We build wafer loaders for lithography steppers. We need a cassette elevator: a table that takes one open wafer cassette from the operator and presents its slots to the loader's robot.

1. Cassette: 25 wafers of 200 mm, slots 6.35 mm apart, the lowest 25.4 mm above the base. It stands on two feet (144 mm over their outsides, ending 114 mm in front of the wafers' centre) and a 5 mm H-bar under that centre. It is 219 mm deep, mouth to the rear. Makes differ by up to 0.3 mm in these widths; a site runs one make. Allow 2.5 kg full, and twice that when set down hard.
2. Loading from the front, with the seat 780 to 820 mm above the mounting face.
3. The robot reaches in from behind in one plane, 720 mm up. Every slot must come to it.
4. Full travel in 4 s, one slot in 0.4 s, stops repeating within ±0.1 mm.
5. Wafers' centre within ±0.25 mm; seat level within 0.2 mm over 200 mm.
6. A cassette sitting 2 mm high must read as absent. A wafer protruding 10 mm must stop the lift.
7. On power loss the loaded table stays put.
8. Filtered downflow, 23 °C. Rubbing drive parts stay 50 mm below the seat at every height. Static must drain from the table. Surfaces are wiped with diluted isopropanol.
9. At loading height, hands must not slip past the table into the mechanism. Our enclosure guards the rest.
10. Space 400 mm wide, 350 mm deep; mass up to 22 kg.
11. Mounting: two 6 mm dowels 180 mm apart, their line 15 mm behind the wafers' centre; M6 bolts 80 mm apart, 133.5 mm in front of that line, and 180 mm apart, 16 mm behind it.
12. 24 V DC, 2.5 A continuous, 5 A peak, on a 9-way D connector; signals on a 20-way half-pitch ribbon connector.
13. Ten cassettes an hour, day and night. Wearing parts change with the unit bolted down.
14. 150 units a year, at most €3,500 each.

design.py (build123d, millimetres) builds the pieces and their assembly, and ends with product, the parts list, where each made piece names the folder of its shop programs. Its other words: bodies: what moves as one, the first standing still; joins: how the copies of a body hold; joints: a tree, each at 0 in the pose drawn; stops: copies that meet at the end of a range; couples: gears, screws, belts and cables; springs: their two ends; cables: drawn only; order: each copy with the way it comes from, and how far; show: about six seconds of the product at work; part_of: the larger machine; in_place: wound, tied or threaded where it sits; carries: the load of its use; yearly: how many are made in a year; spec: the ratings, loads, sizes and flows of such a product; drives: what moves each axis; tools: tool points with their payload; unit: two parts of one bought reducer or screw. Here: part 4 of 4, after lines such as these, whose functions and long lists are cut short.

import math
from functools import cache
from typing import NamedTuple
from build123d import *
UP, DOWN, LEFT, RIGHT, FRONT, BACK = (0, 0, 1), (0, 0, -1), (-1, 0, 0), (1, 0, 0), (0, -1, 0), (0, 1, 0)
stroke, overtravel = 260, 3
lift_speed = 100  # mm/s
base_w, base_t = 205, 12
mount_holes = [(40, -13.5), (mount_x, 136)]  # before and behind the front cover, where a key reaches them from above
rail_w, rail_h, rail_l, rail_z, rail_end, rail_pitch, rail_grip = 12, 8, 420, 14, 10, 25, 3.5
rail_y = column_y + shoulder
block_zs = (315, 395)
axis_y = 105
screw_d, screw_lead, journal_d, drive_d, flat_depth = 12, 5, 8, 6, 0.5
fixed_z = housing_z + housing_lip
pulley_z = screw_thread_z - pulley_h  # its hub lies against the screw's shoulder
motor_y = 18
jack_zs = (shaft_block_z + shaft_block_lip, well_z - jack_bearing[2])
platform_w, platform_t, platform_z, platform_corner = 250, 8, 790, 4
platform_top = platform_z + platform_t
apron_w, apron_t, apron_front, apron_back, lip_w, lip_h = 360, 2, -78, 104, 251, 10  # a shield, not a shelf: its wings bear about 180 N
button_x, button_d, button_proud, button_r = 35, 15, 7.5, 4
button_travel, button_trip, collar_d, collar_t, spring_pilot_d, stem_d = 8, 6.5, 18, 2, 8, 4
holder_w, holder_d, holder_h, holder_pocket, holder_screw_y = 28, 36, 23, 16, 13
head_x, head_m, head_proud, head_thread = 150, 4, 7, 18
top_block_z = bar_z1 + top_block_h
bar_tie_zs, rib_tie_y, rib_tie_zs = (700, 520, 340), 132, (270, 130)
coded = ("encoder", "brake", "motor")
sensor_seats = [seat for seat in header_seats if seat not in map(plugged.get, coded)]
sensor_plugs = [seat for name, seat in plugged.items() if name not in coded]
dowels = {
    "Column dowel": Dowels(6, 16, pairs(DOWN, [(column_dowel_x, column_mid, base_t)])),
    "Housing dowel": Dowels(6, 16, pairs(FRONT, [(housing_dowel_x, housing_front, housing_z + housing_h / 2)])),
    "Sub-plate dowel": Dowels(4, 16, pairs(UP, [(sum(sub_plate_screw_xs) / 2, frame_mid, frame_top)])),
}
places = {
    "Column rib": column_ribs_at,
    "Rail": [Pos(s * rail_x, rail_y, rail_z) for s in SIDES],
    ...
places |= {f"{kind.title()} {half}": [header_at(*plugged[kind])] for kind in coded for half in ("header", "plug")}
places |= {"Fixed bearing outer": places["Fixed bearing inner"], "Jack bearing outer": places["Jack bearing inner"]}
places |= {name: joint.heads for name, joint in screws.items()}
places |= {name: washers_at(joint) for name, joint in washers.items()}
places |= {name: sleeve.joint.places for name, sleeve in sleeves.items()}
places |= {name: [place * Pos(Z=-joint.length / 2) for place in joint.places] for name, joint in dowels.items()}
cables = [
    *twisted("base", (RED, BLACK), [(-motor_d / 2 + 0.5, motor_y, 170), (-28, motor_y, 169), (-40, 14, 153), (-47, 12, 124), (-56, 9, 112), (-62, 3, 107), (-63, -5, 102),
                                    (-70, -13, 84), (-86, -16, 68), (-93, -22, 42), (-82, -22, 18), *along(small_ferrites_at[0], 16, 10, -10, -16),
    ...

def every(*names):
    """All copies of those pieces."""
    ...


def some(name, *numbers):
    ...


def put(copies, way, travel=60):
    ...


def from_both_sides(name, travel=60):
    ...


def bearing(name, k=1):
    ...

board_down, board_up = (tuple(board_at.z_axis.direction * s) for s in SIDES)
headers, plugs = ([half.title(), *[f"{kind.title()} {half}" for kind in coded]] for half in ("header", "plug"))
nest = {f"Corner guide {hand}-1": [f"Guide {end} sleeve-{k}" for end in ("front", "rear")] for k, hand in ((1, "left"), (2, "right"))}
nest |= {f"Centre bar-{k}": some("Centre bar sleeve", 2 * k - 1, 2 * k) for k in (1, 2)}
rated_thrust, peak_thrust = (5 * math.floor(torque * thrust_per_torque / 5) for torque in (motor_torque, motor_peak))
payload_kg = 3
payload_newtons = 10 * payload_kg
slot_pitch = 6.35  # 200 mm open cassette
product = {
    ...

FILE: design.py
    "joins": [
        # The set screws of pulleys, coupling and brake hub go in with thread lock, which is not listed as a join
        # The inner rings have a light k5 fit, and shoulders locate them.
        *[[ring, "Ball screw-1", "press"] for ring in every("Fixed bearing inner", "Floating bearing inner")],
        *[[ring, "Jack shaft-1", "press"] for ring in every("Jack bearing inner")],
        *[[pin, plate, "press"] for name, plate in zip(dowels, ("Rail plate-1", "Bearing housing-1", "Lift frame-1")) for pin in every(name)],
        *[[seal, seat, "press"] for seal, seat in zip(every("Shaft seal"), every("Bearing housing", "Bearing cap"))],
        *[[sleeve, piece, "press"] for piece, its_sleeves in nest.items() for sleeve in its_sleeves],
        ["Board-1", "Board bracket-1", "rests"],  # only while it is unpowered; at work the board screws hold its feet to the bracket
        ["Board-1", "Small ferrite-2", "rests"],
        ["Frame tie-1", "Lift frame-1", "glue"],
        *[[stud, "Apron-1", "press"] for stud in every("Apron stud")],
        *[[tie, f"Side bar-{k // len(bar_tie_zs) + 1}", "glue"] for k, tie in enumerate(every("Bar tie"))],
        *[[tie, f"Column rib-{k // len(rib_tie_zs) + 1}", "glue"] for k, tie in enumerate(every("Rib tie"))],
        *[[tie, "Column rib-2", "glue"] for tie in every("Brake tie")],
        *[[part, "Board-1", "solder"] for part in every("Choke", "Buffer", *headers, "Power connector", "Signal connector")],
        *[[plug, f"Header-{sensor_seats.index(seat) + 1}", "snap"] for plug, seat in zip(every("Plug"), sensor_plugs)],
        *[[f"{kind.title()} plug-1", f"{kind.title()} header-1", "snap"] for kind in coded],
    ],
    "joints": [
        {"name": "lift", "type": "slide", "on": "base", "moves": "lift", "at": [0, rail_y - rail_h / 2, sum(block_zs) / 2], "axis": UP, "range": [-stroke - overtravel, overtravel]},
        {"name": "screw", "type": "hinge", "on": "base", "moves": "screw", "at": [0, axis_y, fixed_z], "axis": UP},
        {"name": "rotor", "type": "hinge", "on": "base", "moves": "rotor", "at": [0, motor_y, jack_zs[0]], "axis": UP},
        {"name": "button", "type": "slide", "on": "lift", "moves": "button", "at": [button_x, axis_y, platform_z], "axis": UP, "range": [-button_travel, 0]},
    ],
    "stops": [
        {"joint": "lift", "at": -stroke - overtravel, "between": ["Lift frame-1", "Bumper-1"]},
        {"joint": "lift", "at": overtravel, "between": ["Nut bracket-1", "Bumper-3"]},
        {"joint": "button", "at": -button_travel, "between": ["Button-1", "Button holder-1"]},
        {"joint": "button", "at": 0, "between": ["Button-1", "Platform-1"]},
    ],
    "couples": [
        {"follows": "screw", "drive": "lift", "ratio": -360 / screw_lead, "between": ["Ball screw-1", "Ball nut-1"], "unit": True},
        {"follows": "rotor", "drive": "screw", "between": ["Small pulley-1", "Large pulley-1"], "belt": "Belt-1"},  # 45 to 18 teeth
    ],
    "drives": [{"joint": "lift", "by": ["Motor-1", "Motor shaft-1"], "rated": rated_thrust, "peak": peak_thrust, "speed": lift_speed, "brake": True}],
    "tools": [{"on": "Platform-1", "at": [0, axis_y, platform_top], "payload_kg": payload_kg}],
    "carries": [{"on": ["Platform-1"], "newtons": payload_newtons}],
    "springs": [{"copy": "Button spring-1", "from": ["lift", [button_x, axis_y, platform_z - holder_pocket]], "to": ["button", [button_x, axis_y, platform_z - collar_t]]}],
    "cables": cables,
    "order": [
        {"put": ["Base plate-1"]},
        put(some("Bumper", 1, 2), UP), put("Earth washer", UP), put("Earth lug", UP), put("Earth screw", UP),
        {"group": "column", "steps": [
            {"put": ["Rail plate-1"]}, put("Column dowel", DOWN),
            put("Column rib", BACK), put("Column rib screw", FRONT), put("Rail", FRONT), put("Rail screw", FRONT),
            put(some("Guide block", 1, 2), UP, 160), put(some("Guide block", 3, 4), UP, 80)]},
        put(["@column"], UP), put("Column screw", DOWN),
        {"group": "cap", "steps": [{"put": ["Bearing cap-1"]}, put(["Shaft seal-2"], DOWN)]},
        # The fixed pair is packed with cleanroom grease, for life, before the cap goes on.
        {"group": "screw unit", "steps": [
            {"put": ["Bearing housing-1"]}, put("Housing dowel", FRONT), put(["Shaft seal-1"], UP),
            put(bearing("Fixed bearing", 1), UP), put(bearing("Fixed bearing", 2), UP), put(["@cap"], UP), put("Cap screw", UP),
            put(every("Ball screw", "Ball nut"), UP, 90), put("Bearing spacer", DOWN), put("Lock nut", DOWN), put("Lock nut set screw", BACK),
            put("Grease nipple", BACK), put("Nut bracket", UP, 90), put("Housing shim", FRONT)]},
        put(["@screw unit"], BACK, 120), put("Housing screw", BACK),
        {"group": "column top", "steps": [{"put": ["Top plate-1"]}, put(some("Bumper", 3, 4), DOWN)]},
        put(["@column top"], UP), put(bearing("Floating bearing"), UP), {"put": ["Circlip-1"], "path": [[-10, 0, 0], [0, 0, 40]]},
        # A dial gauge on a block of the left rail is run along the screw, and the top plate is shifted until it reads within 0.02 in x and y.
        put("Top plate washer", UP), put("Top plate screw", UP),
        put(every("Brake", "Brake hub"), UP), put("Brake screw", UP), put(["Short set screw-1"], BACK), put(["Short set screw-2"], RIGHT),
        put("Lead bush", UP), put("Dust cap", UP), put("Dust cap screw", UP),
        # The coupling's side screws are started on the bench, and tightened through the key holes after a quarter turn.
        {"group": "coupling", "steps": [{"put": ["Coupling-1"]}, put(some("Long set screw", 4, 6), LEFT)]},
        {"group": "motor head", "steps": [{"put": ["Motor plate-1"]}, put("Motor spacer", UP), put(every("Motor", "Motor shaft"), UP), put("Motor screw", DOWN)]},
        {"group": "motor stand", "steps": [
            {"put": ["Shaft block-1"]}, put(bearing("Jack bearing", 1), UP), put("Outer spacer", UP), put("Jack shaft", UP), put(bearing("Jack bearing", 2), UP),
            put("Bearing retainer", UP), put("Retainer screw", UP), put("Pulley spacer", DOWN), put("Small pulley", DOWN),
            put(["Short set screw-3"], FRONT), put(["Short set screw-4"], LEFT), put(["Pulley circlip-2"], FRONT),
            put(["@coupling"], UP), put(["Long set screw-3"], FRONT), *from_both_sides("Motor leg"), *from_both_sides("Shaft block screw"),
            put(["@motor head"], UP), put("Motor plate washer", UP), put("Motor plate screw", UP), put(["Long set screw-5"], FRONT)]},
        {"put": ["@motor stand"], "path": [[0, -120, 0]]},
        # From behind, with the stand slid back: the belt goes through the arch and up round the small pulley; the large pulley is laid in its loop and lifted
        # onto the screw's foot. The stand is then drawn forward to tension it. A belt is changed in the same way, with the rear cover and the board off.
        {"put": ["Large pulley-1"], "path": [[0, 0, base_t + 1 - pulley_z], [0, 80, 0]]}, put(["Long set screw-1"], BACK), put(["Long set screw-2"], RIGHT, 20),
        put(["Pulley circlip-1"], BACK), {"put": ["Belt-1"], "in_place": "threaded"},
        put("Foot washer", UP, 20), put("Foot screw", UP, 30), put("Stand cover", FRONT), put("Stand cover screw", FRONT), put("Bay liner", UP, 210), put("Liner screw", UP),
        *from_both_sides("Sensor bracket"), *from_both_sides("Sensor bracket screw"), put("Travel sensor", UP, 20), put("Travel sensor screw", UP, 20),

        *from_both_sides("Rib tie"), put("Brake tie", RIGHT),
        {"group": "frame", "steps": [
            {"put": ["Lift frame-1"]}, put("Sub-plate dowel", UP), put("Frame rib", FRONT), put("Frame rib screw", BACK), put("Shield", BACK), put("Shield screw", BACK),
            *from_both_sides("Flag"), *from_both_sides("Flag screw"), put("Frame tie", FRONT)]},
        put(["@frame"], FRONT, 120), put("Guide block screw", FRONT), put("Nut bracket screw", FRONT),
        # The nut finds its place on the aligned screw, and is tightened last, from behind, with the lift 40 over its lowest place.
        put("Ball nut screw", DOWN),
        put("Sub-plate", UP), put("Sub-plate screw", UP), put("Levelling nut", DOWN), put("Levelling screw", DOWN), put("Levelling seat", UP),
        {"group": "apron", "steps": [{"put": ["Apron-1"]}, put("Apron stud", UP), put("Apron tie", DOWN), put("Apron nut", DOWN)]},
        *[{"group": piece.lower(), "steps": [{"put": [piece]}, put(its_sleeves, UP)]} for piece, its_sleeves in nest.items()],
        {"group": "table", "steps": [
            {"put": ["Platform-1"]}, put(["@apron"], DOWN), put("Apron screw", DOWN), put("Table earth washer", DOWN), put("Table earth lug", DOWN), put("Table earth screw", DOWN),
            *[put([f"@{piece.lower()}"], UP) for piece in nest],
            put(every("Guide front washer", "Guide rear washer", "Centre bar washer"), UP), put(every("Guide front screw", "Guide rear screw", "Centre bar screw"), UP),
            put("Button", DOWN), put("Button spring", DOWN), put("Button holder", DOWN), put("Holder screw", DOWN),
            put("Presence sensor", DOWN), put("Presence sensor screw", DOWN)]},
        put(["@table"], UP), {"put": ["Pull screw-1"], "path": [[0, 0, -60], [0, -150, 0]]}, {"put": some("Pull screw", 2, 3), "path": [[0, 0, -60], [0, 150, 0]]},
        put("Front cover", FRONT, 120), *from_both_sides("Front cover screw"), put("Rear cover", BACK), put("Rear cover screw", BACK),
        *from_both_sides("Standoff"), *from_both_sides("Side bar"), *from_both_sides("Side bar screw"), put("Bar tie", BACK),
        put(every("Top block left", "Top block right"), UP), put("Top block screw", UP), put("Fibre head", UP),
        put(some("Fibre head nut", 1, 2), UP), put(some("Fibre head nut", 3, 4), DOWN),
        {"group": "bracket", "steps": [
            {"put": ["Board bracket-1"]}, put(every("Amplifier", "Amplifier hood"), FRONT), put("Amplifier screw", BACK),
            put("Bracket tie", LEFT), put("Bracket tie screw", LEFT), put("Bracket tie nut", RIGHT, 30),
            put("Cord post", RIGHT), put("Cord post screw", LEFT, 30), put("Cord clip", RIGHT), put("Cord clip screw", RIGHT)]},
        put(["@bracket"], FRONT), *from_both_sides("Board bracket screw"),
        put("Inline connector", FRONT), put("Marker", FRONT), put(every("Ferrite", "Small ferrite"), FRONT),
        {"group": "board", "steps": [
            {"put": ["Board-1"]}, put(every("Choke", "Buffer", *headers, "Power connector", "Signal connector"), board_up), put("Pillar", board_up), put("Board foot", board_down),
            put("Board screw", board_down), put("Board earth screw", board_up),
            *[put([part], board_down) for part in every("Board earth lug", "Board earth washer", "Board earth nut")],
            *[put([plug], tuple(at.x_axis.direction), 20) for name in plugs for plug, at in zip(every(name), places[name])], put("Board guard", board_up), put("Guard screw", board_up)]},
        {"put": ["@board"], "path": [[0, 0, 25], [0, -150, 0]]}, put("Tag", UP, 20),
    ],
    "show": [
        {"move": {"button": -button_proud}, "seconds": 0.4},
        {"move": {"lift": -stroke}, "seconds": 2.8},
        *[{"move": {"lift": k * slot_pitch - stroke}, "seconds": 0.3} for k in (1, 2, 3)],
        {"move": {"lift": 0}, "seconds": 2.6},
        {"move": {"button": 0}, "seconds": 0.3},
    ],
    "spec": {
        "grams": 19500,
        "size": [apron_w, None, top_block_z + head_proud],
        "work": [{"drive": "lift", "by": "motor", "out": "lift", "travel": stroke, "newtons": payload_newtons, "rated": rated_thrust}],
        "loads": [{"on": "Platform-1", "newtons": 2 * payload_newtons, "way": DOWN, "at": [0, axis_y, platform_top]},  # a full cassette, set down hard
                  {"joint": "lift", "newtons": peak_thrust}],  # stalled on its bumpers
        "wafer": 200, "volts": 24, "watts": 55, "rpm": 3000, "range_c": [20, 26],  # rpm: the motor's
        "mates": [*[[jaw, "cassette 200 H-bar"] for jaw in every("Centre bar")], *[[guide, "cassette 200 foot"] for guide in every("Corner guide left", "Corner guide right")],
                  *[["Base plate-1", f"holes {2 * x}"] for x, _ in mount_holes], ["Power connector-1", "D-sub 9"], ["Signal connector-1", "half-pitch ribbon 20"]],
    },
}
